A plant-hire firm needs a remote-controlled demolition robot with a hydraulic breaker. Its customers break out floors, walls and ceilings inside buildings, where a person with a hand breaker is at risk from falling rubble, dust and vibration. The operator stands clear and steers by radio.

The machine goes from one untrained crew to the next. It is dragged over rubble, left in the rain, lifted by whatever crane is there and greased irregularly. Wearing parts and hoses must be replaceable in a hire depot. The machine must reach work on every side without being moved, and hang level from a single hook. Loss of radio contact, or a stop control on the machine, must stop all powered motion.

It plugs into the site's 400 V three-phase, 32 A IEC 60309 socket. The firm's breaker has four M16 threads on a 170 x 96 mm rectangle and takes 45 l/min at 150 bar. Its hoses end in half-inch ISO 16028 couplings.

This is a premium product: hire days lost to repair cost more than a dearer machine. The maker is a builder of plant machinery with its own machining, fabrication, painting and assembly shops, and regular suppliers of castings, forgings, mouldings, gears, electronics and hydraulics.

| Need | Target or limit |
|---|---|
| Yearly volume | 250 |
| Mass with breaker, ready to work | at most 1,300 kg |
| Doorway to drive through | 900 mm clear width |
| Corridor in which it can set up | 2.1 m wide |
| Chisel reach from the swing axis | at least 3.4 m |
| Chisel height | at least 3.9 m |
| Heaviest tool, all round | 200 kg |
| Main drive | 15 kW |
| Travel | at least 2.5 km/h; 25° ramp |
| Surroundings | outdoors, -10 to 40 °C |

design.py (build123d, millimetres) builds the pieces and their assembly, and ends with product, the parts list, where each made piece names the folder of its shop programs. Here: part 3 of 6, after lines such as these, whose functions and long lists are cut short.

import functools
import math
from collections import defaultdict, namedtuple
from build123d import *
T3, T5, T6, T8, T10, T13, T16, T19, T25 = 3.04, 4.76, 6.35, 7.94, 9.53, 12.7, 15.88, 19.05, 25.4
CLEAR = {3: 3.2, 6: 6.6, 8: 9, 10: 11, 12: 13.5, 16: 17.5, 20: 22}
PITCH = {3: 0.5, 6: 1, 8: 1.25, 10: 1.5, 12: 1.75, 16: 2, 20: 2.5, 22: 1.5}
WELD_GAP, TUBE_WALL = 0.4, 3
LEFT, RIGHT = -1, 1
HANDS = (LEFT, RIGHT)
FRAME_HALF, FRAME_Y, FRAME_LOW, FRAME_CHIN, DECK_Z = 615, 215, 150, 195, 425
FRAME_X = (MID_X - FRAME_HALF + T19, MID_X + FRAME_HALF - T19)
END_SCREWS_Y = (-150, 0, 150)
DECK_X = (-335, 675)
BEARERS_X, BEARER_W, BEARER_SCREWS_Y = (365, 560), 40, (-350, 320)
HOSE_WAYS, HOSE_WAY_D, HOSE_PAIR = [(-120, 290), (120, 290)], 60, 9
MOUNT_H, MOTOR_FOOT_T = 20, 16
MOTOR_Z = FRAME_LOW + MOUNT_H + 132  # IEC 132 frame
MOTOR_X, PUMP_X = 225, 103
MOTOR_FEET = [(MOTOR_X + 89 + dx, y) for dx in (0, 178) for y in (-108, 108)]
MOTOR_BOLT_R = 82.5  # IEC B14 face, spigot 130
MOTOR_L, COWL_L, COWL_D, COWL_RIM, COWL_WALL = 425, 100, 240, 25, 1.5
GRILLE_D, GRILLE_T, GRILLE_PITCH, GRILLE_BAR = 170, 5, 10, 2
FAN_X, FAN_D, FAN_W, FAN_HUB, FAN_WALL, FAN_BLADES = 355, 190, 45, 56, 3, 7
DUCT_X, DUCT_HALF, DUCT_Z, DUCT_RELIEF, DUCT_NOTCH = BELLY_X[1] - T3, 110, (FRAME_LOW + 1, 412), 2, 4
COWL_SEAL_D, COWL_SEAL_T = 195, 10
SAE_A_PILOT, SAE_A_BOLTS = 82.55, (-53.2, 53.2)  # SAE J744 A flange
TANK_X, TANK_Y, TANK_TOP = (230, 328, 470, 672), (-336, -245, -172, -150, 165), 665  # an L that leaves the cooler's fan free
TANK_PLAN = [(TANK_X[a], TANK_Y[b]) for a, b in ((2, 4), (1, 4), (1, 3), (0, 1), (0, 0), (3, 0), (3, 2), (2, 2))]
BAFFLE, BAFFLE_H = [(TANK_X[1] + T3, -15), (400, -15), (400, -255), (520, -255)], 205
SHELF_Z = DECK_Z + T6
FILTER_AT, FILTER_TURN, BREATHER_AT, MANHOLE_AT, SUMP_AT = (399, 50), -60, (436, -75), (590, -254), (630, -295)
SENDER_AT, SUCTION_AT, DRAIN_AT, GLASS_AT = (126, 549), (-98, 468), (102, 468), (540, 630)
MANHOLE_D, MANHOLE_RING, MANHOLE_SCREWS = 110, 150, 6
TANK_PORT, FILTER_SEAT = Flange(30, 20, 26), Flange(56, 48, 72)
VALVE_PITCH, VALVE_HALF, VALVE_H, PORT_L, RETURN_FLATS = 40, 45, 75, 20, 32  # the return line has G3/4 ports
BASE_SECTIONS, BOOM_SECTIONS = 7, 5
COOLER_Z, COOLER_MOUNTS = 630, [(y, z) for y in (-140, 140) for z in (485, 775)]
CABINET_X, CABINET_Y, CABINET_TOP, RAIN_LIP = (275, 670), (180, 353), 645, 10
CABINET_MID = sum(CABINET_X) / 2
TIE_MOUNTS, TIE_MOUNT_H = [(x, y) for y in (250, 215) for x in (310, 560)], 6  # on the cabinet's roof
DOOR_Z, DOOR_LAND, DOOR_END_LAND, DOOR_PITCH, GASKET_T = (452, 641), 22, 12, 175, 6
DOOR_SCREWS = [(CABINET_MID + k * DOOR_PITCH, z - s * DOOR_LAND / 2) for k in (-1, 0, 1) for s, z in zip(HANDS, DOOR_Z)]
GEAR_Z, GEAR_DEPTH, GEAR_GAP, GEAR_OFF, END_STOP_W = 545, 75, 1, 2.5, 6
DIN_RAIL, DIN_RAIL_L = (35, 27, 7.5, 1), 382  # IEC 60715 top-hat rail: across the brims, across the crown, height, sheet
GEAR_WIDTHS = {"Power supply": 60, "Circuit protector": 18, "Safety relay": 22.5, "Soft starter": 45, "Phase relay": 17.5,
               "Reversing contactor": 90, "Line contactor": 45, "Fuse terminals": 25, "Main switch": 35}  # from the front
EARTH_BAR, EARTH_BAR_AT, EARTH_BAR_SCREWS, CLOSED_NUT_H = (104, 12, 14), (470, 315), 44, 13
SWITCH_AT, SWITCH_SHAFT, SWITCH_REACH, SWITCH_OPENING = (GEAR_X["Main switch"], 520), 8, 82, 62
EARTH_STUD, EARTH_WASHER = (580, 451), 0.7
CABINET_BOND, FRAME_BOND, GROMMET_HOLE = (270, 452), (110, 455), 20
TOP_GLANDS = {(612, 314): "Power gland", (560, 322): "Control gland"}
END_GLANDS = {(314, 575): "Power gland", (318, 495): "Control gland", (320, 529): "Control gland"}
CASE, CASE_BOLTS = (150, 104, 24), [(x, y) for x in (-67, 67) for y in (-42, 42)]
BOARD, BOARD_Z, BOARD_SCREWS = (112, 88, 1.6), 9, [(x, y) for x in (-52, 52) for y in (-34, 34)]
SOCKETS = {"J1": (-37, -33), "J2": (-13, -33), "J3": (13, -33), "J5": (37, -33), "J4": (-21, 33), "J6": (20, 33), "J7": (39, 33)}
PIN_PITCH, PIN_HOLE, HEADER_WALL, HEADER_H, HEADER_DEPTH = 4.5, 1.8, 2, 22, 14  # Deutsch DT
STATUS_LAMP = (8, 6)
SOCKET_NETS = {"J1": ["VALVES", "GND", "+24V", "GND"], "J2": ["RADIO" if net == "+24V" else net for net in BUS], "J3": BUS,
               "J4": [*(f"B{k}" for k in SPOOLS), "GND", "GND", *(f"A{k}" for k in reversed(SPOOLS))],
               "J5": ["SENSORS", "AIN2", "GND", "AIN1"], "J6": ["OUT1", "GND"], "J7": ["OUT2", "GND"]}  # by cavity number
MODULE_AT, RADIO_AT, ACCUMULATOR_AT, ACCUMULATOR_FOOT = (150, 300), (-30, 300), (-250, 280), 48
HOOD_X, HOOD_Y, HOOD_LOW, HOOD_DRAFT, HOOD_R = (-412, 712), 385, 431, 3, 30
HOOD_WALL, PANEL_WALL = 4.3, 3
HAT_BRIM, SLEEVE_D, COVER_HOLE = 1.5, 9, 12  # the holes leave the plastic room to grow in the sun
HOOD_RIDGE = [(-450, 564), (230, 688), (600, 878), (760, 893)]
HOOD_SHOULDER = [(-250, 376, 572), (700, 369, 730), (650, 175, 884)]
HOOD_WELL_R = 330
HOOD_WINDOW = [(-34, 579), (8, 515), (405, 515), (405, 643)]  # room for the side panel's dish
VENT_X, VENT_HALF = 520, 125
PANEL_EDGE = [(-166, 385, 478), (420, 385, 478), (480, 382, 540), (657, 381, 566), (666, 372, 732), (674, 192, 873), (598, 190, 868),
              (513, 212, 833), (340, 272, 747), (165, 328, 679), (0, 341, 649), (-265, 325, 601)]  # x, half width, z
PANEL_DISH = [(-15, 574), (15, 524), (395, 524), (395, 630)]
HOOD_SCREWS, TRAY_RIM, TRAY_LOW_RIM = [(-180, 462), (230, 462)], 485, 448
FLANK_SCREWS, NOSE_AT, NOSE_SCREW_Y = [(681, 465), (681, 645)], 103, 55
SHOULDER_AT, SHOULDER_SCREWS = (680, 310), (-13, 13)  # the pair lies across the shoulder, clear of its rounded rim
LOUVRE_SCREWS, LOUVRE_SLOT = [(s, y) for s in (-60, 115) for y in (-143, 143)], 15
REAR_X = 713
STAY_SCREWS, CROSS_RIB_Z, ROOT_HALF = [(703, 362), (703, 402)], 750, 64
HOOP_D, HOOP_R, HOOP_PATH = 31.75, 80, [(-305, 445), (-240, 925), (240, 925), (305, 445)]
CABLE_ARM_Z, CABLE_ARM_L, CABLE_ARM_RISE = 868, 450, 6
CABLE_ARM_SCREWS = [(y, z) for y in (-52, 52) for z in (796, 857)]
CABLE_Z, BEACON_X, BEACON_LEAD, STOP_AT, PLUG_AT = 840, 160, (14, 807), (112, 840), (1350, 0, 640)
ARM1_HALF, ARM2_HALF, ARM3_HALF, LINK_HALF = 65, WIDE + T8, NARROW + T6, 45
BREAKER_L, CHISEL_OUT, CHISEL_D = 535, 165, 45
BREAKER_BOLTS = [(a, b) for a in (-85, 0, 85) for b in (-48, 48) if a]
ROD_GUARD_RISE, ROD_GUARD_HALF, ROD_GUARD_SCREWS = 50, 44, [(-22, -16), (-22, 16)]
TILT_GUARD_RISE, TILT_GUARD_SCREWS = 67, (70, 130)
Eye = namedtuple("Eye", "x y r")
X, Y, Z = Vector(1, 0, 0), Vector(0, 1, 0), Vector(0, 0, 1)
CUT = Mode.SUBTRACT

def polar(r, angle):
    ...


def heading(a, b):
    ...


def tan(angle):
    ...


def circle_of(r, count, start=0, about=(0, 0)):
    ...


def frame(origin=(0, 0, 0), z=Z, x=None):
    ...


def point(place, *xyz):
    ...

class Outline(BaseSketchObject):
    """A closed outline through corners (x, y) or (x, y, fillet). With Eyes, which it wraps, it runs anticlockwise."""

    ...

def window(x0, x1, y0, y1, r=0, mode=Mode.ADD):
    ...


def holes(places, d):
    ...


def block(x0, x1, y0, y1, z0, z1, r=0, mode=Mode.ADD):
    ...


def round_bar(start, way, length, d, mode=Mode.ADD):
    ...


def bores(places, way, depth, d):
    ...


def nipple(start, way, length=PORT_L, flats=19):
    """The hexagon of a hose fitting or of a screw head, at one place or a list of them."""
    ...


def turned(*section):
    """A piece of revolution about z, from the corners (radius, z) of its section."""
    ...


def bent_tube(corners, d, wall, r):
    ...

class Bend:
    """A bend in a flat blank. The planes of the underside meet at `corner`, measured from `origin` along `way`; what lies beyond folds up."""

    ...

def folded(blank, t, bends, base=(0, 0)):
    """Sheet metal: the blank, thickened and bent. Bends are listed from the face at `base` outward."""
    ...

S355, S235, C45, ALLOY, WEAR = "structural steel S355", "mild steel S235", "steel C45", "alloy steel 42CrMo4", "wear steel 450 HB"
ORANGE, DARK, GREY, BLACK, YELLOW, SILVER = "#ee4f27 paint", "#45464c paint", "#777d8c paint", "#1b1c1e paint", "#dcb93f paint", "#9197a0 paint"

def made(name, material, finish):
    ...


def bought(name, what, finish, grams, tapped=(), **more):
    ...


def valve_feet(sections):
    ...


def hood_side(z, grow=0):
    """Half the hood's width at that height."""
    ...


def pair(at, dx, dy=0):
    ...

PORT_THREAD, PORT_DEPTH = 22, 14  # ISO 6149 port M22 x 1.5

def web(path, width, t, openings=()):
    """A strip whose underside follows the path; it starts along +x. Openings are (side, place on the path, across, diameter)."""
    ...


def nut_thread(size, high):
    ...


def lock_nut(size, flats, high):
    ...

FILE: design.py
@made("Holder plate", S355, BLACK)
def make_holder_plate():
    with BuildPart() as plate:
        with BuildSketch():
            RectangleRounded(320, 190, 15)
            holes(BREAKER_BOLTS, CLEAR[16])
        extrude(amount=T19)
    return plate.part


def rod_guard(length):
    sides = [Bend(ROD_GUARD_HALF, -90, T3, way) for way in (90, -90)]
    half = [(x, sides[0].past(deep), 5) for x, deep in ((-8, 20), (-30, 20), (-55, 42), (-length, 42))]
    with BuildSketch() as blank:
        Outline(*half, *[(x, -y, r) for x, y, r in reversed(half)])
        holes(ROD_GUARD_SCREWS, CLEAR[8])
    return folded(blank.sketch, T3, sides, base=(-200, 0))


@made("Rod guard", S355, DARK)
def make_rod_guard():
    return rod_guard(400)


@made("Long rod guard", S355, DARK)
def make_long_rod_guard():
    return rod_guard(530)


@made("Tilt cylinder guard", S355, DARK)
def make_tilt_cylinder_guard():
    x0, x1, half = -56, 510, ARM3_HALF + 2.5
    sides = [Bend(half, -90, T3, way) for way in (90, -90)]
    lid = Bend(66, -65, T3, way=180, span=(-50, 50))
    down = lambda y: sides[0].past(TILT_GUARD_RISE - y)
    edge = [(x1, down(0), 8), (110, down(0), 20), (65, down(-28), 10), (35, down(-28), 5), (35, down(36), 30), (-35, down(36), 30), (-35, down(-28), 5),
            (x0, down(-28), 5), (x0, 48), (-lid.past(60), 48, 8)]
    with BuildSketch() as blank:
        Outline(*edge, *[(x, -y, *r) for x, y, *r in reversed(edge)])
        holes([(x, 0) for x in TILT_GUARD_SCREWS], CLEAR[8])
    return folded(blank.sketch, T3, [*sides, lid], base=(200, 0))


BREAKER = "hydraulic breaker with percussion cylinder, solid body, 45 l/min, 150 bar, 32 Hz, chisel 45"


def breaker_port(hand):
    return Vector(0, hand * 92, 74), Vector(0, hand * 0.4, -1).normalized()


@bought("Breaker", BREAKER, YELLOW, 62000, tapped=(16,), material="ductile iron")
def make_breaker():
    with BuildPart() as body:
        with BuildSketch():
            RectangleRounded(206, 130, 18)
        extrude(amount=26)
        for z, long, wide in ((26, 140, 112), (200, 118, 104), (420, 100, 98)):
            with BuildSketch(Plane.XY.offset(z)):
                RectangleRounded(long, wide, 24)
        loft(ruled=True)
        for z, long, wide in ((410, 100, 98), (425, 122, 118), (495, 122, 118), (BREAKER_L, 84, 84)):
            with BuildSketch(Plane.XY.offset(z)):
                RectangleRounded(long, wide, 16)
        loft(ruled=True)
        round_bar((0, 0, 112), -X, 112, 100)  # accumulator
        round_bar((-92, 0, 112), -X, 28, 128)
        nipple([(-120, y, z) for y, z in circle_of(50, 8, about=(0, 112))], -X, 8, 15)
        block(-26, 26, -100, 100, 92, 145, 8)
        for at, out in map(breaker_port, HANDS):
            nipple(at, -out, PORT_L + 12, 24)
        bores(BREAKER_BOLTS, Z, 26, 16)
        round_bar((0, 0, 340), Z, BREAKER_L - 340, CHISEL_D + 0.2, CUT)
        round_bar((0, 0, 380), Z, 45, CHISEL_D + 8, CUT)
        round_bar((30, -61, 462), Y, 122, 22)  # chisel retainer
    return body.part


@bought("Chisel", BREAKER, "steel", 4000, material=ALLOY)
def make_chisel():
    r, tip = CHISEL_D / 2, BREAKER_L + CHISEL_OUT
    with BuildPart() as chisel:
        add(turned((0, 340), (r, 340), (r, 380), (r + 3, 380), (r + 3, 400), (r, 400), (r, tip - 60), (3, tip), (0, tip)))
        block(18.8, 30, -r, r, 422, 476, mode=CUT)  # flat for the retainer
    return chisel.part


# ================================================================ power pack
MOTOR = "induction motor 15 kW, 400 V, 28 A, 2930 rpm, IEC 132 B34, IP55, self-ventilated IC411"
PUMP = "load-sensing axial piston pump 18 cm3, 52 l/min, 250 bar, with 15 kW power limiter and suction elbow, SAE A"
MOTOR_LEAD = (272, 52, 452)
PUMP_PORT_X, PUMP_HALF = -125, 62
PUMP_SENSE, PUMP_DRAIN, PUMP_INLET = (-190, 0, -75), (-45, PUMP_HALF, 25), (PUMP_PORT_X + 50, -85, 0)
SET_SCREWS = [(-44, 22), (-94, 11.6)]  # along the coupling, and the height of the key under each


@bought("Electric motor", MOTOR, "#3d5a78 paint", 56000, tapped=(10,), material="aluminium A356")
def make_electric_motor():
    """Its own fan draws air through the cowl's grille and blows it forward along the fins, toward the pump."""
    mouth, grille, r = MOTOR_L - COWL_L, MOTOR_L - GRILLE_T, COWL_D / 2
    with BuildPart() as motor:
        with BuildSketch():
            Outline((mouth, r), (mouth, r - COWL_WALL), (grille, r - COWL_WALL, COWL_RIM), (grille, 0), (MOTOR_L, 0), (MOTOR_L, r, COWL_RIM))
        revolve(axis=Axis.X)
        with BuildSketch(Plane.YZ.offset(MOTOR_L)):
            Circle(GRILLE_D / 2)
            with GridLocations(GRILLE_PITCH, 0, GRILLE_D // GRILLE_PITCH - 1, 1):
                Rectangle(GRILLE_BAR, GRILLE_D, mode=CUT)
            with GridLocations(0, GRILLE_D / 4, 1, 3):
                Rectangle(GRILLE_D, GRILLE_BAR, mode=CUT)
        extrude(amount=-GRILLE_T, mode=CUT)
        with BuildSketch(Plane.YZ.offset(25)):
            Circle(106)
            with PolarLocations(110, 24):
                Rectangle(18, 5)
        extrude(amount=310)
        round_bar((0, 0, 0), X, 25, 200)
        round_bar((0, 0, 0), -X, 3.5, 130)
        x, y, z = Vector(MOTOR_LEAD) - (MOTOR_X, 0, MOTOR_Z)
        block(x - 40, x + 40, -y, y, 90, z + 28, 5)
        for hand in HANDS:
            block(65, 290, hand * 55, hand * 128, -132, MOTOR_FOOT_T - 132)
            block(65, 290, hand * 55, hand * 85, -132, -60)
        bores([(a - MOTOR_X, b, -132) for a, b in MOTOR_FEET], Z, MOTOR_FOOT_T, 12)  # IEC 132 feet, 216 x 178
        bores([(0, a, b) for a, b in circle_of(MOTOR_BOLT_R, 4, 45)], X, 22, 10)
        round_bar((-4, 0, 0), X, 384, 40.1, CUT)
        round_bar((70, 0, 0), X, 220, 141, CUT)
    return motor.part


@bought("Electric motor rotor", MOTOR, "steel", 21000, material=C45)
def make_electric_motor_rotor():
    with BuildPart() as rotor:
        round_bar((0, 0, 0), -X, 80, 38)  # IEC 132 shaft end
        round_bar((-6, 0, 0), X, 384, 40)
        round_bar((70.05, 0, 0), X, 219.9, 140)
        block(-76, -10, -5, 5, 0, 22)  # DIN 6885 key 10 x 8
        round_bar((FAN_X, 0, 0), X, FAN_WALL, FAN_D)  # radial fan
        with BuildSketch(Plane.YZ.offset(FAN_X)):
            Circle(FAN_HUB / 2)
            with PolarLocations(FAN_D / 4, FAN_BLADES):
                Rectangle(FAN_D / 2 - FAN_WALL, FAN_WALL)
        extrude(amount=FAN_W)
    return rotor.part


@made("Air duct", S235, DARK)
def make_air_duct():
    """Stitch-welded along its sides to the frame's rear end, and open below to the gap behind the belly plate, so that the motor's fan draws only outside air.
    Drawn as (y, z), lying on its front wall."""
    (low, top), depth, short = DUCT_Z, FRAME_X[1] - DUCT_X, T3 + WELD_GAP
    sides = [Bend(DUCT_HALF, 90, T3, way, span=(-top, top)) for way in (0, 180)]
    side, roof = sides[0], Bend(top, 90, T3, way=90, span=(-DUCT_HALF, DUCT_HALF))
    edge = side.past(depth)
    (y0, y1), (z0, z1) = ((bend.start - DUCT_RELIEF, bend.end + DUCT_RELIEF) for bend in (side, roof))
    half = [(y1, low), (edge, FRAME_CHIN), (edge, top - short), (y1, top - short), (y1, z0, DUCT_RELIEF), (y0, z0, DUCT_RELIEF), (y0, z1, DUCT_RELIEF),
            (DUCT_HALF - short, z1), (DUCT_HALF - short, roof.past(depth))]
    with BuildSketch() as blank:
        Outline(*half, *[(-y, *rest) for y, *rest in reversed(half)])
        holes([(0, MOTOR_Z)], GRILLE_D)
        with Locations(*pair((0, HOSE_WAYS[0][1]), edge)):  # room for the hose bushes' noses
            RectangleRounded(2 * DUCT_NOTCH, HOSE_WAY_D, DUCT_RELIEF, mode=CUT)
    return folded(blank.sketch, T3, [*sides, roof], base=(0, FRAME_CHIN))


@bought("Cowl seal", "self-adhesive soft EPDM foam ring 170 x 195, 10 mm", "black foam", 10, material="foam EPDM")
def make_cowl_seal():
    """Joins the duct to the motor, which moves on its mounts. As the power pack is raised, the cowl's round rim squeezes it by 30%."""
    with BuildPart() as seal:
        with BuildSketch():
            Circle(COWL_SEAL_D / 2)
            holes([(0, 0)], GRILLE_D)
        extrude(amount=COWL_SEAL_T)
    return seal.part


@bought("Shaft coupling", "elastic jaw coupling 38 / 19.05, keyed", "steel", 1500, material=C45,
        threads=[{"male": False, "d": 8, "pitch": PITCH[8], "from": [x, 0, 39], "to": [x, 0, key + 0.4]} for x, key in SET_SCREWS])
def make_shaft_coupling():
    with BuildPart() as coupling:
        round_bar((-6, 0, 0), -X, 104, 78)
        round_bar((-6, 0, 0), -X, 76, 38, CUT)
        round_bar((-6, 0, 0), -X, 104, 19.05, CUT)
        block(-82, -6, -5, 5, 0, 22.3, mode=CUT)
        block(-110, -82, -2.4, 2.4, 0, 12, mode=CUT)
        bores([(x, 0, 0) for x, _ in SET_SCREWS], Z, 40, 8)
    return coupling.part


@bought("Set screw", "set screw M8 x 16, flat point, thread lock", "blackened steel", 5, material=C45,
        threads=[{"male": True, "d": 8, "pitch": PITCH[8], "from": [0, 0, 16], "to": [0, 0, 0]}])
def make_set_screw():
    with BuildPart() as screw:
        round_bar((0, 0, 0), Z, 16, 8)
        chamfer(screw.edges().sort_by(Axis.Z)[0], PITCH[8])
        with BuildSketch(Plane.XY.offset(16)):
            RegularPolygon(2, 6, major_radius=False)
        extrude(amount=-5, mode=CUT)
    return screw.part


@bought("Bell housing", "bell housing IEC 132 B14 to SAE A", "aluminium", 1900, tapped=(10,), material="aluminium A356")
def make_bell_housing():
    length = MOTOR_X - PUMP_X
    with BuildPart() as bell:
        with BuildSketch():
            Outline((0, 65), (0, 100), (-12, 100), (-12, 70), (-length, 68), (-length, SAE_A_PILOT / 2), (20 - length, SAE_A_PILOT / 2), (20 - length, 61), (-5, 61), (-5, 65))
        revolve(axis=Axis.X)
        bores([(0, a, b) for a, b in circle_of(MOTOR_BOLT_R, 4, 45)], -X, 12, CLEAR[10])
        bores([(-length, y, 0) for y in SAE_A_BOLTS], X, 20, 10)
        bores([(SET_SCREWS[1][0], 0, -80)], Z, 160, 18)  # the set screw is reached from above or from the hatch
    return bell.part


@bought("Pump", PUMP, BLACK, 12000, tapped=(PORT_THREAD,), material="cast iron")
def make_pump():
    with BuildPart() as pump:
        with BuildSketch(Plane.YZ):
            Outline(Eye(SAE_A_BOLTS[0], 0, 13), Eye(0, 0, 48), Eye(SAE_A_BOLTS[1], 0, 13), Eye(0, 0, 48))
            holes([(y, 0) for y in SAE_A_BOLTS], CLEAR[10])
        extrude(amount=-12)
        block(-175, -10, -PUMP_HALF + PORT_L, PUMP_HALF - PORT_L, -62, 56, 10)
        block(-170, -90, -25, 25, -95, -55, 4)  # load-sensing regulator
        round_bar((0, 0, 0), X, 6, SAE_A_PILOT)
        nipple((PUMP_PORT_X, -PUMP_HALF, 0), Y, flats=41)
        block(PUMP_PORT_X - 18, PUMP_PORT_X + 18, PUMP_INLET[1] - 18, 8 - PUMP_HALF, -18, 18, 1.5)
        round_bar(PUMP_INLET, -X, 40, 32)
        bores([(PUMP_PORT_X, PUMP_HALF - PORT_L, 0)], -Y, PORT_DEPTH, PORT_THREAD)
        nipple(PUMP_SENSE, X, flats=14)
        nipple(PUMP_DRAIN, -Y)
        round_bar((6, 0, 0), -X, 126, 20.1, CUT)
        round_bar((-50, 0, 0), -X, 55, 64.1, CUT)
    return pump.part


@bought("Pump shaft", PUMP, "steel", 1400, material=ALLOY)
def make_pump_shaft():
    with BuildPart() as shaft:
        round_bar((10, 0, 0), -X, 128, 20)
        round_bar((-50.05, 0, 0), -X, 54.9, 64)
        round_bar((0, 0, 0), X, 38, 19.05)
        block(14, 36, -2.4, 2.4, 0, 11.6)
    return shaft.part


def mount_threads(size, stud):
    return [{"male": True, "d": size, "pitch": PITCH[size], "from": [0, 0, MOUNT_H], "to": [0, 0, MOUNT_H + stud]},
            {"male": False, "d": size, "pitch": PITCH[size], "from": [0, 0, 0], "to": [0, 0, 13]}]


def rubber_mount(size, stud):  # the steel plates, stud and insert are drawn as one with the rubber
    r, tip = size / 2, MOUNT_H + stud
    return turned((r, 0), (20, 0), (20, MOUNT_H), (r, MOUNT_H), (r, tip), (0, tip), (0, 13), (r, 13))


@bought("Rubber mount", "rubber buffer mount 40 x 20, steel M8 stud and M8 insert", "black rubber", 70, threads=mount_threads(8, 12), material="rubber NR")
def make_rubber_mount():
    return rubber_mount(8, 12)


@bought("Motor mount", "rubber buffer mount 40 x 20, steel M10 x 32 stud and M10 insert", "black rubber", 85, threads=mount_threads(10, 32), material="rubber NR")
def make_motor_mount():
    return rubber_mount(10, 32)


HOSE_ELBOW = (36, 0, 26)


@bought("Hose elbow", "swivel elbow 15L, ISO 8434-1, on a stud M22 x 1.5", "zinc steel", 190, material=C45,
        threads=[{"male": True, "d": PORT_THREAD, "pitch": PITCH[PORT_THREAD], "from": [0, 0, 0], "to": [0, 0, 1 - PORT_DEPTH]}])
def make_hose_elbow():
    with BuildPart() as elbow:
        round_bar((0, 0, 0), -Z, PORT_DEPTH - 1, PORT_THREAD)
        nipple((0, 0, 0), Z, 9, 27)
        block(-11, 17, -11, 11, 6, HOSE_ELBOW[2] + 11, 2)
        nipple(HOSE_ELBOW, -X, flats=27)
    return elbow.part


def valve_port(sections, k, side):
    """Work port of section k; k = sections is the inlet with pressure and return, k = -1 the end cover."""
    return Vector((k - (sections - 1) / 2) * VALVE_PITCH, side * 22, VALVE_H + PORT_L)


def valve_bank(sections, wide, first_coil=0, first_port=0):
    """The inlet's ports and the `wide` ones take DN12 hoses."""
    half = (sections + 2) * VALVE_PITCH / 2 - 4
    with BuildPart() as bank:
        block(-half, half, -VALVE_HALF, VALVE_HALF, 0, VALVE_H, 3)
        add([Solid.make_cylinder(16, 52, Plane((valve_port(sections, k, 1).X, VALVE_HALF, z), z_dir=Y)) for k in range(first_coil, sections) for z in (20, 55)])  # coils
        nipple([valve_port(sections, k, side) for k in range(first_port, sections) for side in HANDS], -Z, flats=16)
        nipple([valve_port(sections, *port) for port in (*wide, (sections, LEFT), (sections, RIGHT))], -Z, flats=27)
        bores(valve_feet(sections), Z, 16, 8)
    return bank.part


TOOL_STUD, TOOL_ELBOW = (0, RIGHT), (-1, LEFT)


@bought("Chassis valve bank", "proportional valve bank, 7 sections, 24 V 0.8 A coils, 250 bar relief; track tension end section with 10 bar reducing valve, "
        "charge and release coils, and for each track a lock valve with an accumulator port and a 150 bar relief behind it", "#8a8d92 paint", 19500, tapped=(8,), material="cast iron")
def make_chassis_valve_bank():
    with BuildPart() as bank:
        add(valve_bank(BASE_SECTIONS, [(-1, side) for side in HANDS], first_coil=-1))
        with BuildSketch(Plane(valve_port(BASE_SECTIONS, BASE_SECTIONS, RIGHT))):
            RegularPolygon(RETURN_FLATS / 2, 6, major_radius=False, rotation=30)
        extrude(amount=-PORT_L - 4)
    return bank.part


@bought("Boom valve bank", "proportional valve bank, 5 sections, 24 V 0.8 A coils, spools open to tank at rest, with pressure sensor; tool section with 150 bar sense limiter and 165 bar port relief",
        "#33353a paint", 15300, tapped=(8, PORT_THREAD), material="cast iron")
def make_boom_valve_bank():
    """The tool's feed leaves through the end block, past the limiter and the port relief."""
    with BuildPart() as bank:
        add(valve_bank(BOOM_SECTIONS, [TOOL_STUD], first_port=1))
        bores([valve_port(BOOM_SECTIONS, *TOOL_ELBOW) - Z * PORT_L], -Z, PORT_DEPTH, PORT_THREAD)
        nipple([(valve_port(BOOM_SECTIONS, -1, RIGHT).X, -VALVE_HALF, z) for z in (20, 55)], -Y, 16, 22)
    return bank.part


TANK_H = TANK_TOP - SHELF_Z - 2 * T3
TANK_MID = (TANK_TOP + SHELF_Z) / 2


def wall_path(first, last):
    """Part of the tank's outline; its end butts on the next wall."""
    *path, corner = (TANK_PLAN * 2)[first:last + 1]
    return [*path, tuple(Vector(corner) + polar(T3, heading(corner, path[-1])))[:2]]


TANK_WALLS = {"Tank front wall": wall_path(0, 4), "Tank outer wall": wall_path(4, 6), "Tank rear wall": wall_path(6, 8)}


@made("Tank front wall", S235, DARK)
def make_tank_front_wall():
    return web(TANK_WALLS["Tank front wall"], TANK_H, T3, [(1, (TANK_X[1], y), TANK_MID - z, TANK_PORT.bore) for y, z in (SUCTION_AT, DRAIN_AT, SENDER_AT)])


@made("Tank outer wall", S235, DARK)
def make_tank_outer_wall():
    return web(TANK_WALLS["Tank outer wall"], TANK_H, T3, [(0, (GLASS_AT[0], TANK_Y[0]), TANK_MID - GLASS_AT[1], TANK_PORT.bore)])


@made("Tank rear wall", S235, DARK)
def make_tank_rear_wall():
    return web(TANK_WALLS["Tank rear wall"], TANK_H, T3)


@made("Tank baffle", S235, DARK)
def make_tank_baffle():
    """Leads the oil from the filter through the whole tank before it comes to the suction port."""
    return web(BAFFLE, BAFFLE_H, T3)


def tank_deck(*openings):
    with BuildPart() as plate:
        with BuildSketch():
            Outline(*TANK_PLAN)
            offset(amount=3)
            for at, d in openings:
                holes([at], d)
        extrude(amount=T3)
    return plate.part


@made("Tank floor", S235, DARK)
def make_tank_floor():
    return tank_deck((SUMP_AT, TANK_PORT.bore))


@made("Tank lid", S235, DARK)
def make_tank_lid():
    return tank_deck((FILTER_AT, FILTER_SEAT.bore), (BREATHER_AT, TANK_PORT.bore), (MANHOLE_AT, MANHOLE_D))


@made("Sump boss", S235, DARK)
def make_sump_boss():
    with BuildPart() as boss:
        with BuildSketch():
            Circle(22)
            holes([(0, 0)], PORT_THREAD)
        extrude(amount=T10)
    return boss.part


@bought("Drain plug", "magnetic drain plug DIN 910 M22 x 1.5 with sealing ring", "zinc steel", 70, material=C45,
        threads=[{"male": True, "d": PORT_THREAD, "pitch": PITCH[PORT_THREAD], "from": [0, 0, 0], "to": [0, 0, -12]}])
def make_drain_plug():
    with BuildPart() as plug:
        round_bar((0, 0, 0), -Z, 12, PORT_THREAD)
        round_bar((0, 0, 0), Z, 4, 27)
        nipple((0, 0, 4), Z, 8)
    return plug.part


MANHOLE_BOLTS = circle_of((MANHOLE_D + MANHOLE_RING) / 4, MANHOLE_SCREWS)


@made("Cleaning pad", S235, DARK)
def make_cleaning_pad():
    with BuildPart() as pad:
        with BuildSketch():
            Circle(MANHOLE_RING / 2)
            holes([(0, 0)], MANHOLE_D)
            holes(MANHOLE_BOLTS, 6)
        extrude(amount=T10)
    return pad.part


@bought("Cleaning cover", "tank cleaning cover 150 with gasket", "aluminium", 350, material="aluminium A356")
def make_cleaning_cover():
    with BuildPart() as cover:
        with BuildSketch():
            Circle(MANHOLE_RING / 2)
            holes(MANHOLE_BOLTS, CLEAR[6])
        extrude(amount=FLANGE_T)
    return cover.part


@made("Tank bearer", S235, DARK)
def make_tank_bearer():
    with BuildPart() as plate:
        with BuildSketch():
            window(-BEARER_W / 2, BEARER_W / 2, -365, 350, 5)
            holes([(0, y) for y in BEARER_SCREWS_Y], CLEAR[8] + 1)
        extrude(amount=T6)
    return plate.part


def oval_flange(port):
    reach, r, _ = port
    with BuildSketch() as flange:
        Outline(Eye(0, -reach, 8), Eye(0, 0, r), Eye(0, reach, 8), Eye(0, 0, r))
        holes(pair((0, 0), 0, reach), CLEAR[6])
    return flange.sketch


def tank_pad(port):
    """Welded on all round; the tank's wall closes its threads, so no screw reaches the oil."""
    reach, r, bore = port
    with BuildPart() as pad:
        with BuildSketch():
            Outline(Eye(0, -reach, 14), Eye(0, 0, r + 5), Eye(0, reach, 14), Eye(0, 0, r + 5))
            holes([(0, 0)], bore)
            holes(pair((0, 0), 0, reach), 6)
        extrude(amount=T10)
    return pad.part


@made("Tank pad", S235, DARK)
def make_tank_pad():
    return tank_pad(TANK_PORT)


@made("Filter pad", S235, DARK)
def make_filter_pad():
    return tank_pad(FILTER_SEAT)


FLANGE_T, HOLDER_T, FILTER_PORT = 7.5, 10, (0, 48, 42)
TANK_TAILS = {"Suction flange": (Vector(-21, 0, 41), Vector(-1, 0, 1).normalized()), "Drain flange": (Vector(-24, 0, 18), -X)}  # where the hose starts, and its way


@bought("Return filter", "tank-top return filter, 80 l/min, 10 micron, with 1.7 bar bypass valve and gasket", "aluminium", 1500, material="aluminium A356")
def make_return_filter():
    with BuildPart() as unit:
        extrude(oval_flange(FILTER_SEAT), amount=FLANGE_T)
        round_bar((0, 0, -170), Z, 170, 70)
        round_bar((0, 0, 0), Z, 62, 90)
        nipple((0, 0, 62), Z, 12, 27)
        nipple(FILTER_PORT, -Y, 10, RETURN_FLATS)
    return unit.part


@bought("Filler breather", "filler breather cap with flange and gasket", "black plastic", 150, material="PA6")
def make_filler_breather():
    with BuildPart() as unit:
        extrude(oval_flange(TANK_PORT), amount=FLANGE_T)
        round_bar((0, 0, 0), Z, 30, 30)
        round_bar((0, 0, 24), Z, 30, 46)
    return unit.part


@bought("Oil sensor", "oil level switch and temperature sensor for side mounting, 24 V, M12 plug, with gasket", "steel", 200, material="stainless steel 304")
def make_oil_sensor():
    with BuildPart() as unit:
        extrude(oval_flange(TANK_PORT), amount=FLANGE_T)
        round_bar((0, 0, -70), Z, 90, 18)
    return unit.part


@bought("Sight glass", "oil sight glass with flange and gasket", "aluminium", 80, material="aluminium A356")
def make_sight_glass():
    with BuildPart() as unit:
        extrude(oval_flange(TANK_PORT), amount=FLANGE_T)
        round_bar((0, 0, 0), Z, 14, 34)
    return unit.part


@bought("Suction flange", "suction flange with 25 mm hose tail at 45 degrees and gasket", "zinc steel", 220, material=S235)
def make_suction_flange():
    with BuildPart() as unit:
        extrude(oval_flange(TANK_PORT), amount=FLANGE_T)
        at, out = TANK_TAILS["Suction flange"]
        round_bar((0, 0, 0), Z, 34, 36)
        round_bar(at, -out, 28, 32)
    return unit.part


@bought("Drain flange", "tank flange with hose elbow and gasket", "zinc steel", 130, material=S235)
def make_drain_flange():
    with BuildPart() as unit:
        extrude(oval_flange(TANK_PORT), amount=FLANGE_T)
        at, out = TANK_TAILS["Drain flange"]
        block(-9, 9, -9, 9, 2, 27, 2)
        nipple(at, -out, 16, 17)
    return unit.part


COOLER_X = REAR_X - MOUNT_H
COOLER_INLET, COOLER_OUTLET = (COOLER_X - 25, 135, COOLER_Z - 170 - PORT_L), (COOLER_X - 50 - PORT_L, 120, COOLER_Z + 135)


@bought("Oil cooler", "aluminium oil cooler 330 x 340, 25 bar, with 3 bar bypass valve and brushless fan 24 V 72 W, soft-starting and stall-proof", BLACK, 9000, tapped=(8,), material="aluminium 3003-H14")
def make_oil_cooler():
    with BuildPart() as cooler:
        block(-50, 0, -165, 165, -170, 170, 4)
        with BuildSketch(Plane.YZ), GridLocations(0, 16, 1, 15):
            Rectangle(300, 9)
        extrude(amount=-50, mode=CUT)
        with BuildSketch(Plane.YZ.offset(-50)):
            Circle(145)
            Circle(138, mode=CUT)
            Circle(48)
            with PolarLocations(92, 7):
                Rectangle(96, 26)
        extrude(amount=-38)
        for (x, y, z), way in ((COOLER_INLET, Z), (COOLER_OUTLET, X)):
            nipple((x - COOLER_X, y, z - COOLER_Z), way, flats=RETURN_FLATS)
        for s in HANDS:  # cold oil and the breaker's pulses pass the core by a pipe between its two tanks
            block(-78, -45, 141, 169, s * 136, s * 166, 2)
        round_bar((-64, 157, -140), Z, 280, 22)
        nipple((-78, 155, -151), -X, 14, 22)  # bypass valve
        bores([(0, y, z - COOLER_Z) for y, z in COOLER_MOUNTS], -X, 16, 8)
    return cooler.part


@bought("Cooler seal", "self-adhesive closed-cell EPDM foam frame, 22 mm", "black foam", 45, material="foam EPDM")
def make_cooler_seal():
    """Shuts the gap to the rear panel, so that all the fan's air leaves the hood."""
    with BuildPart() as seal:
        with BuildSketch():
            RectangleRounded(322, 276, 5)
            RectangleRounded(302, 234, 5, mode=CUT)
            holes([(y, z - COOLER_Z) for y, z in COOLER_MOUNTS], 41)
        extrude(amount=MOUNT_H + 2)
    return seal.part


ACCUMULATOR_PORT = (0, -70, 45)


@bought("Accumulator", "diaphragm accumulator 0.16 l, 250 bar, charged to 90 bar, with foot", BLACK, 1400, material=S355)
def make_accumulator():
    """A track's recoil spring, behind its lock valve. It stands firm to 11.3 kN, over twice the track's pull, and gives the idler's 30 mm at 17 kN."""
    neck = Vector(ACCUMULATOR_PORT) + Y * PORT_L
    with BuildPart() as unit:
        round_bar(neck, Y, 90, 74)
        fillet(unit.edges().filter_by(GeomType.CIRCLE), 25)
        block(-ACCUMULATOR_FOOT - 10, ACCUMULATOR_FOOT + 10, -20, 20, 0, FLANGE_T)
        block(-20, 20, -20, 20, 0, 20)
        nipple(neck, -Y, flats=16)
        bores(pair((0, 0), ACCUMULATOR_FOOT), Z, FLANGE_T, CLEAR[6])
    return unit.part


@bought("Grease gun", "grease gun for pins and chisel, in its holder", "#4d6396 plastic", 1800, material="aluminium A356")
def make_grease_gun():
    with BuildPart() as unit:
        round_bar((-75, 0, 62), X, 150, 70)
        fillet(unit.edges().filter_by(GeomType.CIRCLE), 10)
        block(70, 108, -30, 30, 30, 92, 5)
        round_bar((98, 0, 86), (-2, 0, 1), 125, 10)  # lever
        block(-40, 40, -20, 20, 0, 40)
        with BuildSketch():
            RectangleRounded(*CASE[:2], 8)
            holes(CASE_BOLTS, CLEAR[6])
        extrude(amount=HOLDER_T)
    return unit.part


# ================================================================ electrics
GLANDS = {"Power gland": 32, "Control gland": 16}


@made("Cabinet shell", S235, SILVER)
def make_cabinet_shell():
    """Back and top, drawn lying on the back: x is the height, y runs to the rear. The top overhangs the door."""
    top = Bend(CABINET_TOP, 90, T3)
    back, front = CABINET_Y
    with BuildSketch() as blank:
        window(SHELF_Z + T3, top.past(front + RAIN_LIP - back), *CABINET_X)
        holes([EARTH_STUD[::-1]], CLEAR[6])
        for (x, y), piece in TOP_GLANDS.items():
            holes([(top.past(y - back), x)], GLANDS[piece] + 0.5)
    return folded(blank.sketch, T3, [top], base=(GEAR_Z, CABINET_MID))


@made("Cabinet floor", S235, SILVER)
def make_cabinet_floor():
    with BuildPart() as plate:
        with BuildSketch():
            window(*CABINET_X, *CABINET_Y)
            holes([(x, BEARER_SCREWS_Y[1]) for x in BEARERS_X], CLEAR[8] + 1)
        extrude(amount=T3)
    return plate.part


def cabinet_end(openings):
    back, front, low, high = CABINET_Y[0] + T3, CABINET_Y[1] - T3, SHELF_Z + T3, CABINET_TOP - T3
    with BuildPart() as plate:
        with BuildSketch():
            Outline((back, low), (front, low), (front, high), (back, high, make_cabinet_shell().bends[0].r))
            for at, size in openings.items():
                holes([at], size)
        extrude(amount=T3)
    return plate.part


@made("Cabinet front end", S235, SILVER)
def make_cabinet_front_end():
    return cabinet_end({CABINET_BOND: CLEAR[6]} | {at: GLANDS[piece] + 0.5 for at, piece in END_GLANDS.items()})


@made("Cabinet rear end", S235, SILVER)
def make_cabinet_rear_end():
    return cabinet_end({})


def doorway():
    window(CABINET_X[0] + DOOR_END_LAND, CABINET_X[1] - DOOR_END_LAND, DOOR_Z[0] + DOOR_LAND, DOOR_Z[1] - DOOR_LAND, 5, CUT)


@made("Door frame", S235, SILVER)
def make_door_frame():
    """Welded tight all round, like every seam of the cabinet; the gasket bears on it with its whole width."""
    with BuildPart() as plate:
        with BuildSketch():
            window(*CABINET_X, SHELF_Z + T3, CABINET_TOP - T3)
            doorway()
            holes(DOOR_SCREWS, CLEAR[6])
        extrude(amount=T3)
    return plate.part


@made("Cabinet door", S235, SILVER)
def make_cabinet_door():
    with BuildPart() as plate:
        with BuildSketch():
            window(*CABINET_X, *DOOR_Z, 5)
            holes(DOOR_SCREWS, COVER_HOLE - 2)
            holes([SWITCH_AT], 22.5)  # IEC 60947-5-1 panel hole
        extrude(amount=T3)
    return plate.part


@bought("Door gasket", "self-adhesive closed-cell EPDM foam gasket, 6 mm", "black foam", 20, material="foam EPDM")
def make_door_gasket():  # the door's sleeves let it be squeezed by 29%
    with BuildPart() as gasket:
        with BuildSketch():
            window(*CABINET_X, *DOOR_Z, 5)
            doorway()
            holes(DOOR_SCREWS, SLEEVE_D - 0.4)
        extrude(amount=GASKET_T)
    return gasket.part


@bought("Tie mount", "cable tie mount 28 x 28 with acrylic adhesive", "black plastic", 2, material="PA6")
def make_tie_mount():
    with BuildPart() as mount:
        with BuildSketch():
            window(-14, 14, -14, 14, 3)
        extrude(amount=2)
        block(-6, 6, -3, 3, 2, TIE_MOUNT_H)
        block(-3, 3, -3, 3, 2, 4, mode=CUT)
    return mount.part


@bought("Grommet", "rubber sealing grommet 12 x 20", "black rubber", 3, material="rubber NBR")
def make_grommet():
    return turned((5.4, -6), (9.5, -6), (10.8, -4), (10.8, 0), (13, 0), (13, 2), (5.4, 2))


@bought("DIN rail", f"top-hat rail IEC 60715 35 x 7.5, plain steel, unslotted, {DIN_RAIL_L} long", SILVER, 140, material="steel DC01")
def make_din_rail():  # spot-welded to the cabinet's back
    wide, crown, high, t = DIN_RAIL
    half = [(crown / 2, 0), (crown / 2, high - t), (wide / 2, high - t), (wide / 2, high), (crown / 2 - t, high), (crown / 2 - t, t)]
    with BuildPart() as rail:
        with BuildSketch(Plane.XZ):
            Outline(*half, *[(-x, z) for x, z in reversed(half)])
        extrude(amount=DIN_RAIL_L / 2, both=True)
    return rail.part


def rail_clip(width):
    """The groove in a device's back, with a barb behind each brim of the rail."""
    wide, _, high, t = DIN_RAIL
    edge, seat = wide / 2, high - GEAR_OFF
    half = [(edge + 1, 0), (edge - 0.6, seat - t - 0.6), (edge - 0.6, seat - t), (edge + 0.05, seat - t), (edge + 0.05, seat)]
    section = Wire.make_polygon([(s * x, -width / 2, z) for s in HANDS for x, z in half[::-s]])
    add(Solid.extrude(Face(section), Y * width), mode=CUT)


def switchgear(name):
    half = GEAR_WIDTHS[name] / 2
    with BuildPart() as unit:
        block(-62, 62, -half, half, 0, GEAR_DEPTH, 1.5)
        block(-12, 12, -half, half, 10, GEAR_DEPTH + 6, 1.5)
        rail_clip(2 * half)
    return unit.part


def bought_gear(name, what, finish, grams, material="PA6-GF30 V0"):
    return bought(name, what + ", for DIN rail", finish, grams, material=material)


@bought_gear("Rail end stop", "snap-on end stop", "dark grey plastic", 8)
def make_rail_end_stop():
    with BuildPart() as stop:
        block(-24, 24, -END_STOP_W / 2, END_STOP_W / 2, 0, 32)
        rail_clip(END_STOP_W)
    return stop.part


@bought_gear("Soft starter", "soft starter 15 kW 400 V 32 A, 24 V control, with electronic motor overload trip", "dark grey plastic", 800)
def make_soft_starter():
    return switchgear("Soft starter")


@bought_gear("Reversing contactor", "interlocked reversing contactor pair 400 V 38 A AC-3, coils 24 V DC with diodes, NO auxiliary and NC mirror contacts", "light grey plastic", 1200)
def make_reversing_contactor():
    return switchgear("Reversing contactor")


@bought_gear("Line contactor", "contactor 400 V 38 A AC-3, coil 24 V DC with diode, NC mirror contact", "light grey plastic", 550)
def make_line_contactor():
    return switchgear("Line contactor")

@bought_gear("Phase relay", "phase-sequence and phase-failure relay 400 V, one contact for each sequence", "light grey plastic", 130)
def make_phase_relay():
    return switchgear("Phase relay")


@bought_gear("Fuse terminals", "three fuse terminals 500 V with 4 A fuses", "dark grey plastic", 90)
def make_fuse_terminals():
    return switchgear("Fuse terminals")


@bought_gear("Circuit protector", "electronic circuit breaker 24 V DC 16 A, three resettable channels set to 6 A, 4 A and 2 A, with 0 V terminals", "dark grey plastic", 110)
def make_circuit_protector():
    return switchgear("Circuit protector")


@bought("Earth bar", "brass earth terminal bar, four ways 10 mm2", "brass", 130, material="brass CW617N")
def make_earth_bar():
    with BuildPart() as bar:
        with BuildSketch():
            Rectangle(*EARTH_BAR[:2])
            holes(pair((0, 0), EARTH_BAR_SCREWS), CLEAR[6])
        extrude(amount=EARTH_BAR[2])
    return bar.part


@bought_gear("Safety relay", "two-channel safety relay 24 V, three safety contacts 8 A, with monitored start and feedback loop", "yellow plastic", 300)
def make_safety_relay():
    return switchgear("Safety relay")


@bought_gear("Power supply", "power supply 400 V AC to 24 V DC 15 A, current-limited", "aluminium", 1100, "aluminium 5052-H32")
def make_power_supply():
    return switchgear("Power supply")


MAIN_SWITCH = "three-pole main switch 400 V 40 A with shaft for a door coupling"
SWITCH_HUB = frame((SWITCH_AT[1] - GEAR_Z, 0, GEAR_DEPTH), -Z, X)


@bought_gear("Main switch", MAIN_SWITCH, "light grey plastic", 300)
def make_main_switch():
    with BuildPart() as switch:
        add(switchgear("Main switch"))
        add(SWITCH_HUB * switch_cam(0.1), mode=CUT)
    return switch.part


def switch_cam(play):
    return turned((0, 0), (9 + play, 0), (9 + play, 22 - play), (14 + play, 22 - play), (14 + play, 30 + play), (0, 30 + play))


@bought_gear("Main switch cam", MAIN_SWITCH, "black plastic", 55)
def make_main_switch_cam():
    with BuildPart() as cam:
        add(SWITCH_HUB * switch_cam(0))
        with BuildSketch(Plane(SWITCH_HUB)):
            Rectangle(SWITCH_SHAFT, SWITCH_SHAFT)
        extrude(amount=-SWITCH_REACH)
        chamfer(cam.edges().group_by(Axis.Z)[-1], 2)
    return cam.part


GLAND_L, GLAND_THREAD, POWER_CABLE_D, CONTROL_CABLE_D = 24, 12, 17.5, 6.4  # H07RN-F 4G6


def gland(size, bore):
    with BuildPart() as unit:
        round_bar((0, 0, 0), Z, GLAND_L, size + 3)
        fillet(unit.edges().sort_by(Axis.Z)[-1], 4)
        nipple((0, 0, 0), Z, 6, size + 4)
        round_bar((0, 0, 0), -Z, GLAND_THREAD, size)
        round_bar((0, 0, GLAND_L), -Z, GLAND_L + GLAND_THREAD, bore, CUT)
    return unit.part


def gland_thread(size):
    return [{"male": True, "d": size, "pitch": 1.5, "from": [0, 0, 0], "to": [0, 0, -GLAND_THREAD]}]


@bought("Power gland", "cable gland M32 x 1.5", "black plastic", 28, threads=gland_thread(32), material="PA6")
def make_power_gland():
    return gland(32, POWER_CABLE_D)


@bought("Control gland", "cable gland M16 x 1.5", "black plastic", 10, threads=gland_thread(16), material="PA6")
def make_control_gland():
    return gland(16, CONTROL_CABLE_D)


@bought("Power gland nut", "lock nut M32 x 1.5", "black plastic", 3, threads=nut_thread(32, 5), material="PA6")
def make_power_gland_nut():
    return lock_nut(32, 38, 5)


@bought("Control gland nut", "lock nut M16 x 1.5", "black plastic", 1, threads=nut_thread(16, 4), material="PA6")
def make_control_gland_nut():
    return lock_nut(16, 20, 4)


CASE_POCKET, CASE_WELL, CASE_R, CASE_FLOOR = (BOARD[0] + 4, BOARD[1] + 4), (BOARD[0] - 16, BOARD[1] + 4), 8, 4


@made("Module case", "aluminium 6061-T6", "aluminium")
def make_module_case():
    with BuildPart() as case:
        with BuildSketch():
            RectangleRounded(*CASE[:2], CASE_R)
            holes(CASE_BOLTS, CLEAR[6])
            holes(BOARD_SCREWS, 3)
        extrude(amount=CASE[2])
        for size, z in ((CASE_POCKET, BOARD_Z), (CASE_WELL, CASE_FLOOR)):
            with BuildSketch(Plane.XY.offset(z)):
                RectangleRounded(*size, CASE_R)
            extrude(amount=CASE[2], mode=CUT)
    return case.part


def header_size(ways):
    return PIN_PITCH * ways / 2 + 6.5 + 2 * HEADER_WALL, 16 + 2 * HEADER_WALL


def header_pins(ways):
    """By cavity number, seen into the header's mouth. Deutsch DT cavities run in a U, so the last lies opposite the first."""
    return [(s * PIN_PITCH * (k - (ways / 2 - 1) / 2), 3 * s) for s in (1, -1) for k in range(ways // 2)]


def header(ways):
    """Its closed base stands in the resin, and the plug's own seal shuts its mouth."""
    size = header_size(ways)
    with BuildPart() as shroud:
        with BuildSketch():
            RectangleRounded(*size, HEADER_WALL)
        extrude(amount=HEADER_H)
        with BuildSketch(Plane.XY.offset(HEADER_H)):
            Rectangle(*(side - 2 * HEADER_WALL + 0.2 for side in size))
        extrude(amount=-HEADER_DEPTH, mode=CUT)
        with BuildSketch(), Locations(*header_pins(ways)):
            Circle(PIN_HOLE / 2 - 0.1)
        extrude(amount=-3.2)
    return shroud.part


def bought_header(ways):
    return bought(f"Header {ways}-way", f"sealed IP67 board header for a Deutsch DT plug, {ways} ways, keyed", "dark grey plastic", 3 + ways, material="PA6-GF30")


@bought_header(2)
def make_header_2():
    return header(2)


@bought_header(4)
def make_header_4():
    return header(4)


@bought_header(6)
def make_header_6():
    return header(6)


@bought_header(18)
def make_header_18():
    return header(18)


def header_cap(ways):
    size = header_size(ways)
    with BuildPart() as cap:
        with BuildSketch():
            RectangleRounded(*size, HEADER_WALL)
        extrude(amount=4)
        with BuildSketch():
            Rectangle(*(side - 2 * HEADER_WALL + 2.2 for side in size))
        extrude(amount=-8)
    return cap.part


@bought("Header cap 4-way", "sealing plug for a spare Deutsch DT header, 4 ways", "black rubber", 4, material="rubber EPDM")
def make_header_cap_4():
    return header_cap(4)


@bought("Header cap 6-way", "sealing plug for a spare Deutsch DT header, 6 ways", "black rubber", 5, material="rubber EPDM")
def make_header_cap_6():
    return header_cap(6)


@made("Module lid", "aluminium 5052-H32", "aluminium")
def make_module_lid():
    with BuildPart() as plate:
        with BuildSketch():
            RectangleRounded(*CASE[:2], CASE_R)
            holes(CASE_BOLTS, CLEAR[6])
            with Locations(*[(0, SOCKETS[ref][1]) for ref in ("J1", "J4")]):
                RectangleRounded(CASE_WELL[0], header_size(2)[1] + 2, 3, mode=CUT)
            holes([STATUS_LAMP], 16)
        extrude(amount=T5)
    return plate.part


@made("Control board", "FR4", "green")
def make_control_board():
    with BuildPart() as board:
        with BuildSketch():
            RectangleRounded(*BOARD[:2], CASE_R - 2)
            holes(BOARD_SCREWS, CLEAR[3])
            holes([(x + dx, y + dy) for ref, (x, y) in SOCKETS.items() for dx, dy in header_pins(len(SOCKET_NETS[ref]))], PIN_HOLE)
        extrude(amount=BOARD[2])
    return board.part


@bought("Potting", "clear soft polyurethane potting resin", "clear", 110, material="rubber PU")
def make_potting():
    with BuildPart() as resin:
        with BuildSketch():
            RectangleRounded(*CASE_POCKET, CASE_R)
            for ref, at in SOCKETS.items():
                with Locations(at):
                    RectangleRounded(*header_size(len(SOCKET_NETS[ref])), HEADER_WALL, mode=CUT)
        extrude(amount=CASE[2] - BOARD_Z - BOARD[2])
        bores(BOARD_SCREWS, Z, 3, 5.5)
    return resin.part


@bought("Radio module", "radio receiver 2.4 GHz with CAN, start and stop contacts, 24 V, IP67", "black plastic", 450, material="PA6-GF30")
def make_radio_module():
    with BuildPart() as unit:
        block(-48, 48, -42, 42, 0, 40, 5)
        block(-68, 68, -15, 15, 0, FLANGE_T)
        round_bar((-32, 25, 40), Z, 80, 10)
        bores(pair((0, 0), 60), Z, FLANGE_T, CLEAR[6])
    return unit.part


@bought("Work lamp", "LED work lamp 24 V 18 W, IP67", BLACK, 450, tapped=(6,), material="aluminium A380")
def make_work_lamp():
    with BuildPart() as lamp:
        block(-34, 34, -34, 34, 0, 52, 6)
        bores([(x, y, 52) for x, y in circle_of(20, 4, 45)], -Z, 4, 22)
        bores(pair((0, 0), 0, 18), Z, 12, 6)
    return lamp.part


@bought("Warning lamp", "LED warning lamp 24 V 3 W, IP67", "#e8402a plastic", 180, tapped=(6,), material="PC")
def make_warning_lamp():
    with BuildPart() as lamp:
        round_bar((0, 0, 0), Z, 32, 84)
        fillet(lamp.edges().sort_by(Axis.Z)[-1], 16)
        bores(pair((0, 0), 28), Z, 12, 6)
    return lamp.part


HANDLE = "lockable rotary isolator handle IP65 with detents and door coupling for an 8 mm square shaft, M22 x 1.5"


@bought("Switch bezel", HANDLE, "yellow plastic", 40, threads=gland_thread(22), material="PA6")
def make_switch_bezel():
    return turned((6.1, -GLAND_THREAD), (11, -GLAND_THREAD), (11, 0), (28, 0), (28, 8, 3), (6.1, 8))


@bought("Switch handle", HANDLE, "red plastic", 70, material="PA6")
def make_switch_handle():
    flat, back, mouth = SWITCH_SHAFT / 2 + 0.1, -GLAND_THREAD - 0.1, -30
    with BuildPart() as handle:
        add(turned((0, mouth), (8, mouth), (8, back), (6, back), (6, 8.1), (14, 8.1), (14, 12), (0, 12)))
        block(-24, 24, -6, 6, 10, 25, 4)
        block(-flat, flat, -flat, flat, mouth, mouth + 15, mode=CUT)
    return handle.part


@bought("Stop button", "emergency stop button, two NC contacts, 24 V, M22 x 1.5", "red plastic", 70, threads=gland_thread(22), material="PA6")
def make_stop_button():
    return turned((0, -30), (8, -30), (8, -GLAND_THREAD), (11, -GLAND_THREAD), (11, 0), (17, 0), (17, 6), (11, 6), (11, 16), (20, 16), (20, 28, 8), (0, 28))


PLUG_L = 150


@bought("Mains plug", "IEC 60309 plug 32 A 400 V", "red plastic", 320, material="PA6")
def make_mains_plug():
    return turned((0, 0), (18, 0), (18, 30), (32, 75), (32, 100), (38, 100), (38, 108), (28.5, 108), (28.5, PLUG_L), (25, PLUG_L), (25, 112), (0, 112))


# ================================================================ rear frame
@bought("Tube plug", "ribbed EPDM plug for round tube 31.75", "black rubber", 10, material="rubber EPDM")
def make_tube_plug():
    r = HOOP_D / 2 - TUBE_WALL + 0.3
    return turned((0, -4), (15.5, -4, 2), (15.5, 0), (r, 0), (r, 12), (r - 2, 14), (0, 14))


@made("Rear panel", S235, DARK)
def make_rear_panel():
    foot = Bend(-DECK_Z, 90, T5, way=-90)
    half = [(250, -foot.past(42), 8), (250, 445, 3), (368, 445, 8), (353, 722, 30), (165, 874, 30)]
    with BuildSketch() as blank:
        Outline(*half, *[(-y, z, r) for y, z, r in reversed(half)])
        with Locations((0, COOLER_Z)), GridLocations(154, 26, 2, 9):
            SlotOverall(146, 20, mode=CUT)
        holes([(y, -foot.past(FRAME_X[1] + T19 / 2 - REAR_X)) for y in END_SCREWS_Y] + COOLER_MOUNTS, CLEAR[8])
        holes(CABLE_ARM_SCREWS, CLEAR[8])
        holes([(0, CABLE_Z)], GLANDS["Power gland"] + 0.5)
        holes([STOP_AT], 22.5)  # IEC 60947-5-1 panel hole
        holes([BEACON_LEAD], GROMMET_HOLE)
    return folded(blank.sketch, T5, [foot], base=(0, COOLER_Z))


@made("Rear stay", S355, DARK)
def make_rear_stay():
    """Carries a pull on the cable arm past the panel's foot into the frame's side."""
    front, top = DECK_X[1] + 4, CROSS_RIB_Z + 25
    with BuildPart() as plate:
        with BuildSketch():
            Outline((front, 345, 6), (REAR_X + 15, 345, 6), (REAR_X + 15, DECK_Z - 10), (REAR_X, DECK_Z + 5), (REAR_X, top), (REAR_X - 16, top), (front, top - 70))
            holes(STAY_SCREWS, CLEAR[8])
        extrude(amount=T8)
    return plate.part


@made("Rear hoop", S235, GREY)
def make_rear_hoop():
    return bent_tube(HOOP_PATH, HOOP_D, TUBE_WALL, HOOP_R)


REAR_FACE = REAR_X + T5


@made("Cross rib", S355, DARK)
def make_cross_rib():
    """Spans the panel above its slots, over both stays, from one leg of the hoop to the other."""
    (y0, z0), (y1, z1) = HOOP_PATH[2:]
    leg = y0 + (y1 - y0) * (CROSS_RIB_Z + T8 - z0) / (z1 - z0)
    with BuildPart() as plate:
        with BuildSketch():
            window(REAR_FACE, REAR_FACE + HOOP_D, 8 - leg, leg - 8)
            holes(pair((REAR_FACE + HOOP_D / 2, 0), 0, leg), HOOP_D + WELD_GAP)
        extrude(amount=T8)
    return plate.part


@made("Arm hanger", S355, DARK)
def make_arm_hanger():
    """One each side of the cable arm's root: they hand its moment to the hoop above and the cross rib below."""
    x, low, top = REAR_FACE, CROSS_RIB_Z + T8, HOOP_PATH[1][1]
    with BuildPart() as plate:
        with BuildSketch():
            Outline((x, low), (x + 24, low), (x + 24, top - 50, 30), (x + HOOP_D - 3, top - 20), (x + HOOP_D - 3, top), (x + 3, top), (x, top - 45))
            holes([(x + HOOP_D / 2, top)], HOOP_D)
        extrude(amount=T8)
    return plate.part


@made("Cable arm root", S355, BLACK)
def make_cable_arm_root():
    with BuildPart() as plate:
        with BuildSketch():
            window(-ROOT_HALF, ROOT_HALF, 782, 876, 10)
            window(-27, 27, 794, 863, 12, CUT)
            holes(CABLE_ARM_SCREWS, CLEAR[8])
        extrude(amount=T10)
    return plate.part


CABLE_ARM_HALF, CABLE_ARM_DEPTH, CABLE_CLAMP_X = 34, 58, CABLE_ARM_L - 30


@made("Cable arm", S235, BLACK)
def make_cable_arm():
    sides = [Bend(CABLE_ARM_HALF, -90, T3, way) for way in (90, -90)]
    hem = sides[0].past(CABLE_ARM_DEPTH)
    half = [(CABLE_ARM_L, sides[0].past(30), 8), (BEACON_X + 70, hem, 0), ((8 - CABLE_ARM_DEPTH) * tan(CABLE_ARM_RISE), hem, 0), (0, sides[0].past(8), 0)]
    with BuildSketch() as blank:
        Outline(*half, *[(x, -y, r) for x, y, r in reversed(half)])
        holes(pair((CABLE_CLAMP_X, 0), 10), CLEAR[6])
        holes(pair((BEACON_X, 0), 28), 14)
    return folded(blank.sketch, T3, sides, base=(50, 0))


@made("Lamp plate", S235, BLACK)
def make_lamp_plate():
    with BuildPart() as plate:
        with BuildSketch():
            RectangleRounded(90, 84, 10)
            holes(pair((0, 0), 28), CLEAR[6])
            holes([(0, 0)], 14)
        extrude(amount=T3)
    return plate.part


@bought("Cable clamp", "strain-relief cable clamp 17.5 mm with two M6 inserts", "black plastic", 40, tapped=(6,), material="PA6")
def make_cable_clamp():
    drop = CABLE_ARM_Z - CABLE_Z
    with BuildPart() as clamp:
        block(-18, 18, -16, 16, -drop - 15, 0, 2)
        bores([(-18, 0, -drop)], X, 36, POWER_CABLE_D)
        bores(pair((0, 0), 10), -Z, 12, 6)
    return clamp.part


# ================================================================ hood
def shoulder(hand):
    """The sloping plane between the hood's flank and its top."""
    a, b, c = (Vector(x, hand * y, z) for x, y, z in HOOD_SHOULDER)
    return Plane(a, x_dir=b - a, z_dir=(b - a).cross(c - a) * -hand)


@functools.cache
def hood_form(grow):
    """The hood's outer body, grown by so much: a faceted core with a rounded skin."""
    with BuildPart() as core:
        with BuildSketch(Plane.XZ):
            Outline((HOOD_RIDGE[0][0] - 100, 200), (HOOD_RIDGE[-1][0] + 100, 200), HOOD_RIDGE[3], (*HOOD_RIDGE[2], 150), (*HOOD_RIDGE[1], 400), HOOD_RIDGE[0])
            offset(amount=-HOOD_R)
        extrude(amount=HOOD_Y, both=True)
        lean = tan(HOOD_DRAFT)
        walls = [((HOOD_X[0], 0, HOOD_LOW), (-1, 0, 3 * lean)), ((HOOD_X[1] + 14, 0, HOOD_LOW), (1, 0, lean / 3))]
        for hand in HANDS:
            walls += [((0, hand * HOOD_Y, HOOD_LOW), (0, hand, lean)), (shoulder(hand).origin, shoulder(hand).z_dir),
                      ((HOOD_X[0] + 50, hand * HOOD_Y, HOOD_LOW), (-1, hand, 4 * lean))]
        for origin, out in walls:
            split(bisect_by=Plane(origin, z_dir=out).offset(-HOOD_R), keep=Keep.BOTTOM)
    return core.part.solid().offset_3d([], HOOD_R + grow, kind=Kind.ARC)


def on_hood_side(hand, x, z, grow=0):
    """A place on the hood's flank, with its own z pointing out."""
    return frame((x, hand * hood_side(z), z), z=(0, hand, tan(HOOD_DRAFT)), x=X) * Pos(0, 0, grow)


def on_shoulder(hand):
    """The seat of the hood's rear screws: its y lies along the rear panel, and its z points out."""
    plane = shoulder(hand)
    return frame(plane.intersect(Axis((SHOULDER_AT[0], hand * SHOULDER_AT[1], 0), Z)), plane.z_dir, X - plane.z_dir * plane.z_dir.X)


NOSE = Pos(HOOD_RIDGE[0][0], 0, HOOD_RIDGE[0][1]) * Rot(0, -heading(*HOOD_RIDGE[:2]), 0) * Pos(NOSE_AT, 0, 0)


def hood_screws(hand):
    return [*(on_hood_side(hand, *p) for p in HOOD_SCREWS + FLANK_SCREWS), *(on_shoulder(hand) * Pos(0, y) for y in SHOULDER_SCREWS), NOSE * Pos(0, hand * NOSE_SCREW_Y)]


RIDGE_SLOPE = heading(*HOOD_RIDGE[1:3])
LOUVRE = Pos(HOOD_RIDGE[1][0], 0, HOOD_RIDGE[1][1]) * Rot(0, -RIDGE_SLOPE, 0) * Pos(190, 0, 0)


def hood_well():
    """The opening for the turret and the cooling air, seen from above. Its slots let a half slide out from under the louvre's slackened screws."""
    with BuildSketch() as well:
        Circle(HOOD_WELL_R)
        window(0, VENT_X, -VENT_HALF, VENT_HALF, 20)
        for s, y in LOUVRE_SCREWS[1::2]:
            with Locations((point(LOUVRE, s, 0, -HOOD_WALL / 2).X, 0)):
                SlotCenterToCenter(2 * y, LOUVRE_SLOT, rotation=90)
    return well.sketch


def hood_window():
    with BuildSketch() as hatch:
        Outline(*[(x, z, 15) for x, z in HOOD_WINDOW])
    return hatch.sketch


def hood_half(hand):
    with BuildPart() as hood:
        add(hood_form(0))
        add(hood_form(-HOOD_WALL), mode=CUT)
        block(HOOD_X[0] - 10, HOOD_X[1], hand, hand * 400, HOOD_LOW, 1000, mode=Mode.INTERSECT)
        extrude(hood_well(), amount=1000, mode=CUT)
        extrude(Plane.XZ * hood_window(), amount=400, both=True, mode=CUT)
        if hand == RIGHT:
            bores([(SWITCH_AT[0], 0, SWITCH_AT[1])], Y, 400, SWITCH_OPENING)  # the isolator's handle lies sunk in it
        with Locations(*hood_screws(hand)):
            Cylinder(COVER_HOLE / 2, 4 * HOOD_WALL, mode=CUT)
    return hood.part


@made("Left hood", "ASA", "#55565e plastic")
def make_left_hood():
    return hood_half(LEFT)


@made("Right hood", "ASA", "#55565e plastic")
def make_right_hood():
    return hood_half(RIGHT)


def panel_tilt(hand):
    """Side panels are formed and trimmed square to their shoulder."""
    return Location(shoulder(hand)).inverse()


def panel_edge(hand):
    with BuildSketch() as edge:
        Outline(*[(*tuple(point(panel_tilt(hand), x, hand * y, z))[:2], 12) for x, y, z in PANEL_EDGE])
    return edge.sketch


def panel_form(hand, grow):
    """The hood's body with the panel's shallow dish."""
    flank = on_hood_side(hand, 0, HOOD_LOW, grow)
    with BuildSketch() as dish:
        Outline(*[(x, -hand * (z - HOOD_LOW), 20) for x, z in PANEL_DISH])
    rims = [flank * Pos(0, 0, depth) * dish.sketch.wire().offset_2d(3 * depth + (PANEL_WALL - grow) / 6) for depth in (-4, 1)]
    return hood_form(grow) - Solid.make_loft(rims, ruled=True)


def side_panel(hand):
    """Bonded to its half of the hood over the whole face round the dish, with methacrylate adhesive; the two come off as one service cover."""
    tilt = panel_tilt(hand)
    with BuildPart() as panel:
        extrude(panel_edge(hand), amount=240, both=True)
        add(tilt * panel_form(hand, PANEL_WALL), mode=Mode.INTERSECT)
        add(tilt * panel_form(hand, 0), mode=CUT)
    return panel.part


@made("Left side panel", "ASA", "#f9562f plastic")
def make_left_side_panel():
    return side_panel(LEFT)


@made("Right side panel", "ASA", "#f9562f plastic")
def make_right_side_panel():
    return side_panel(RIGHT)
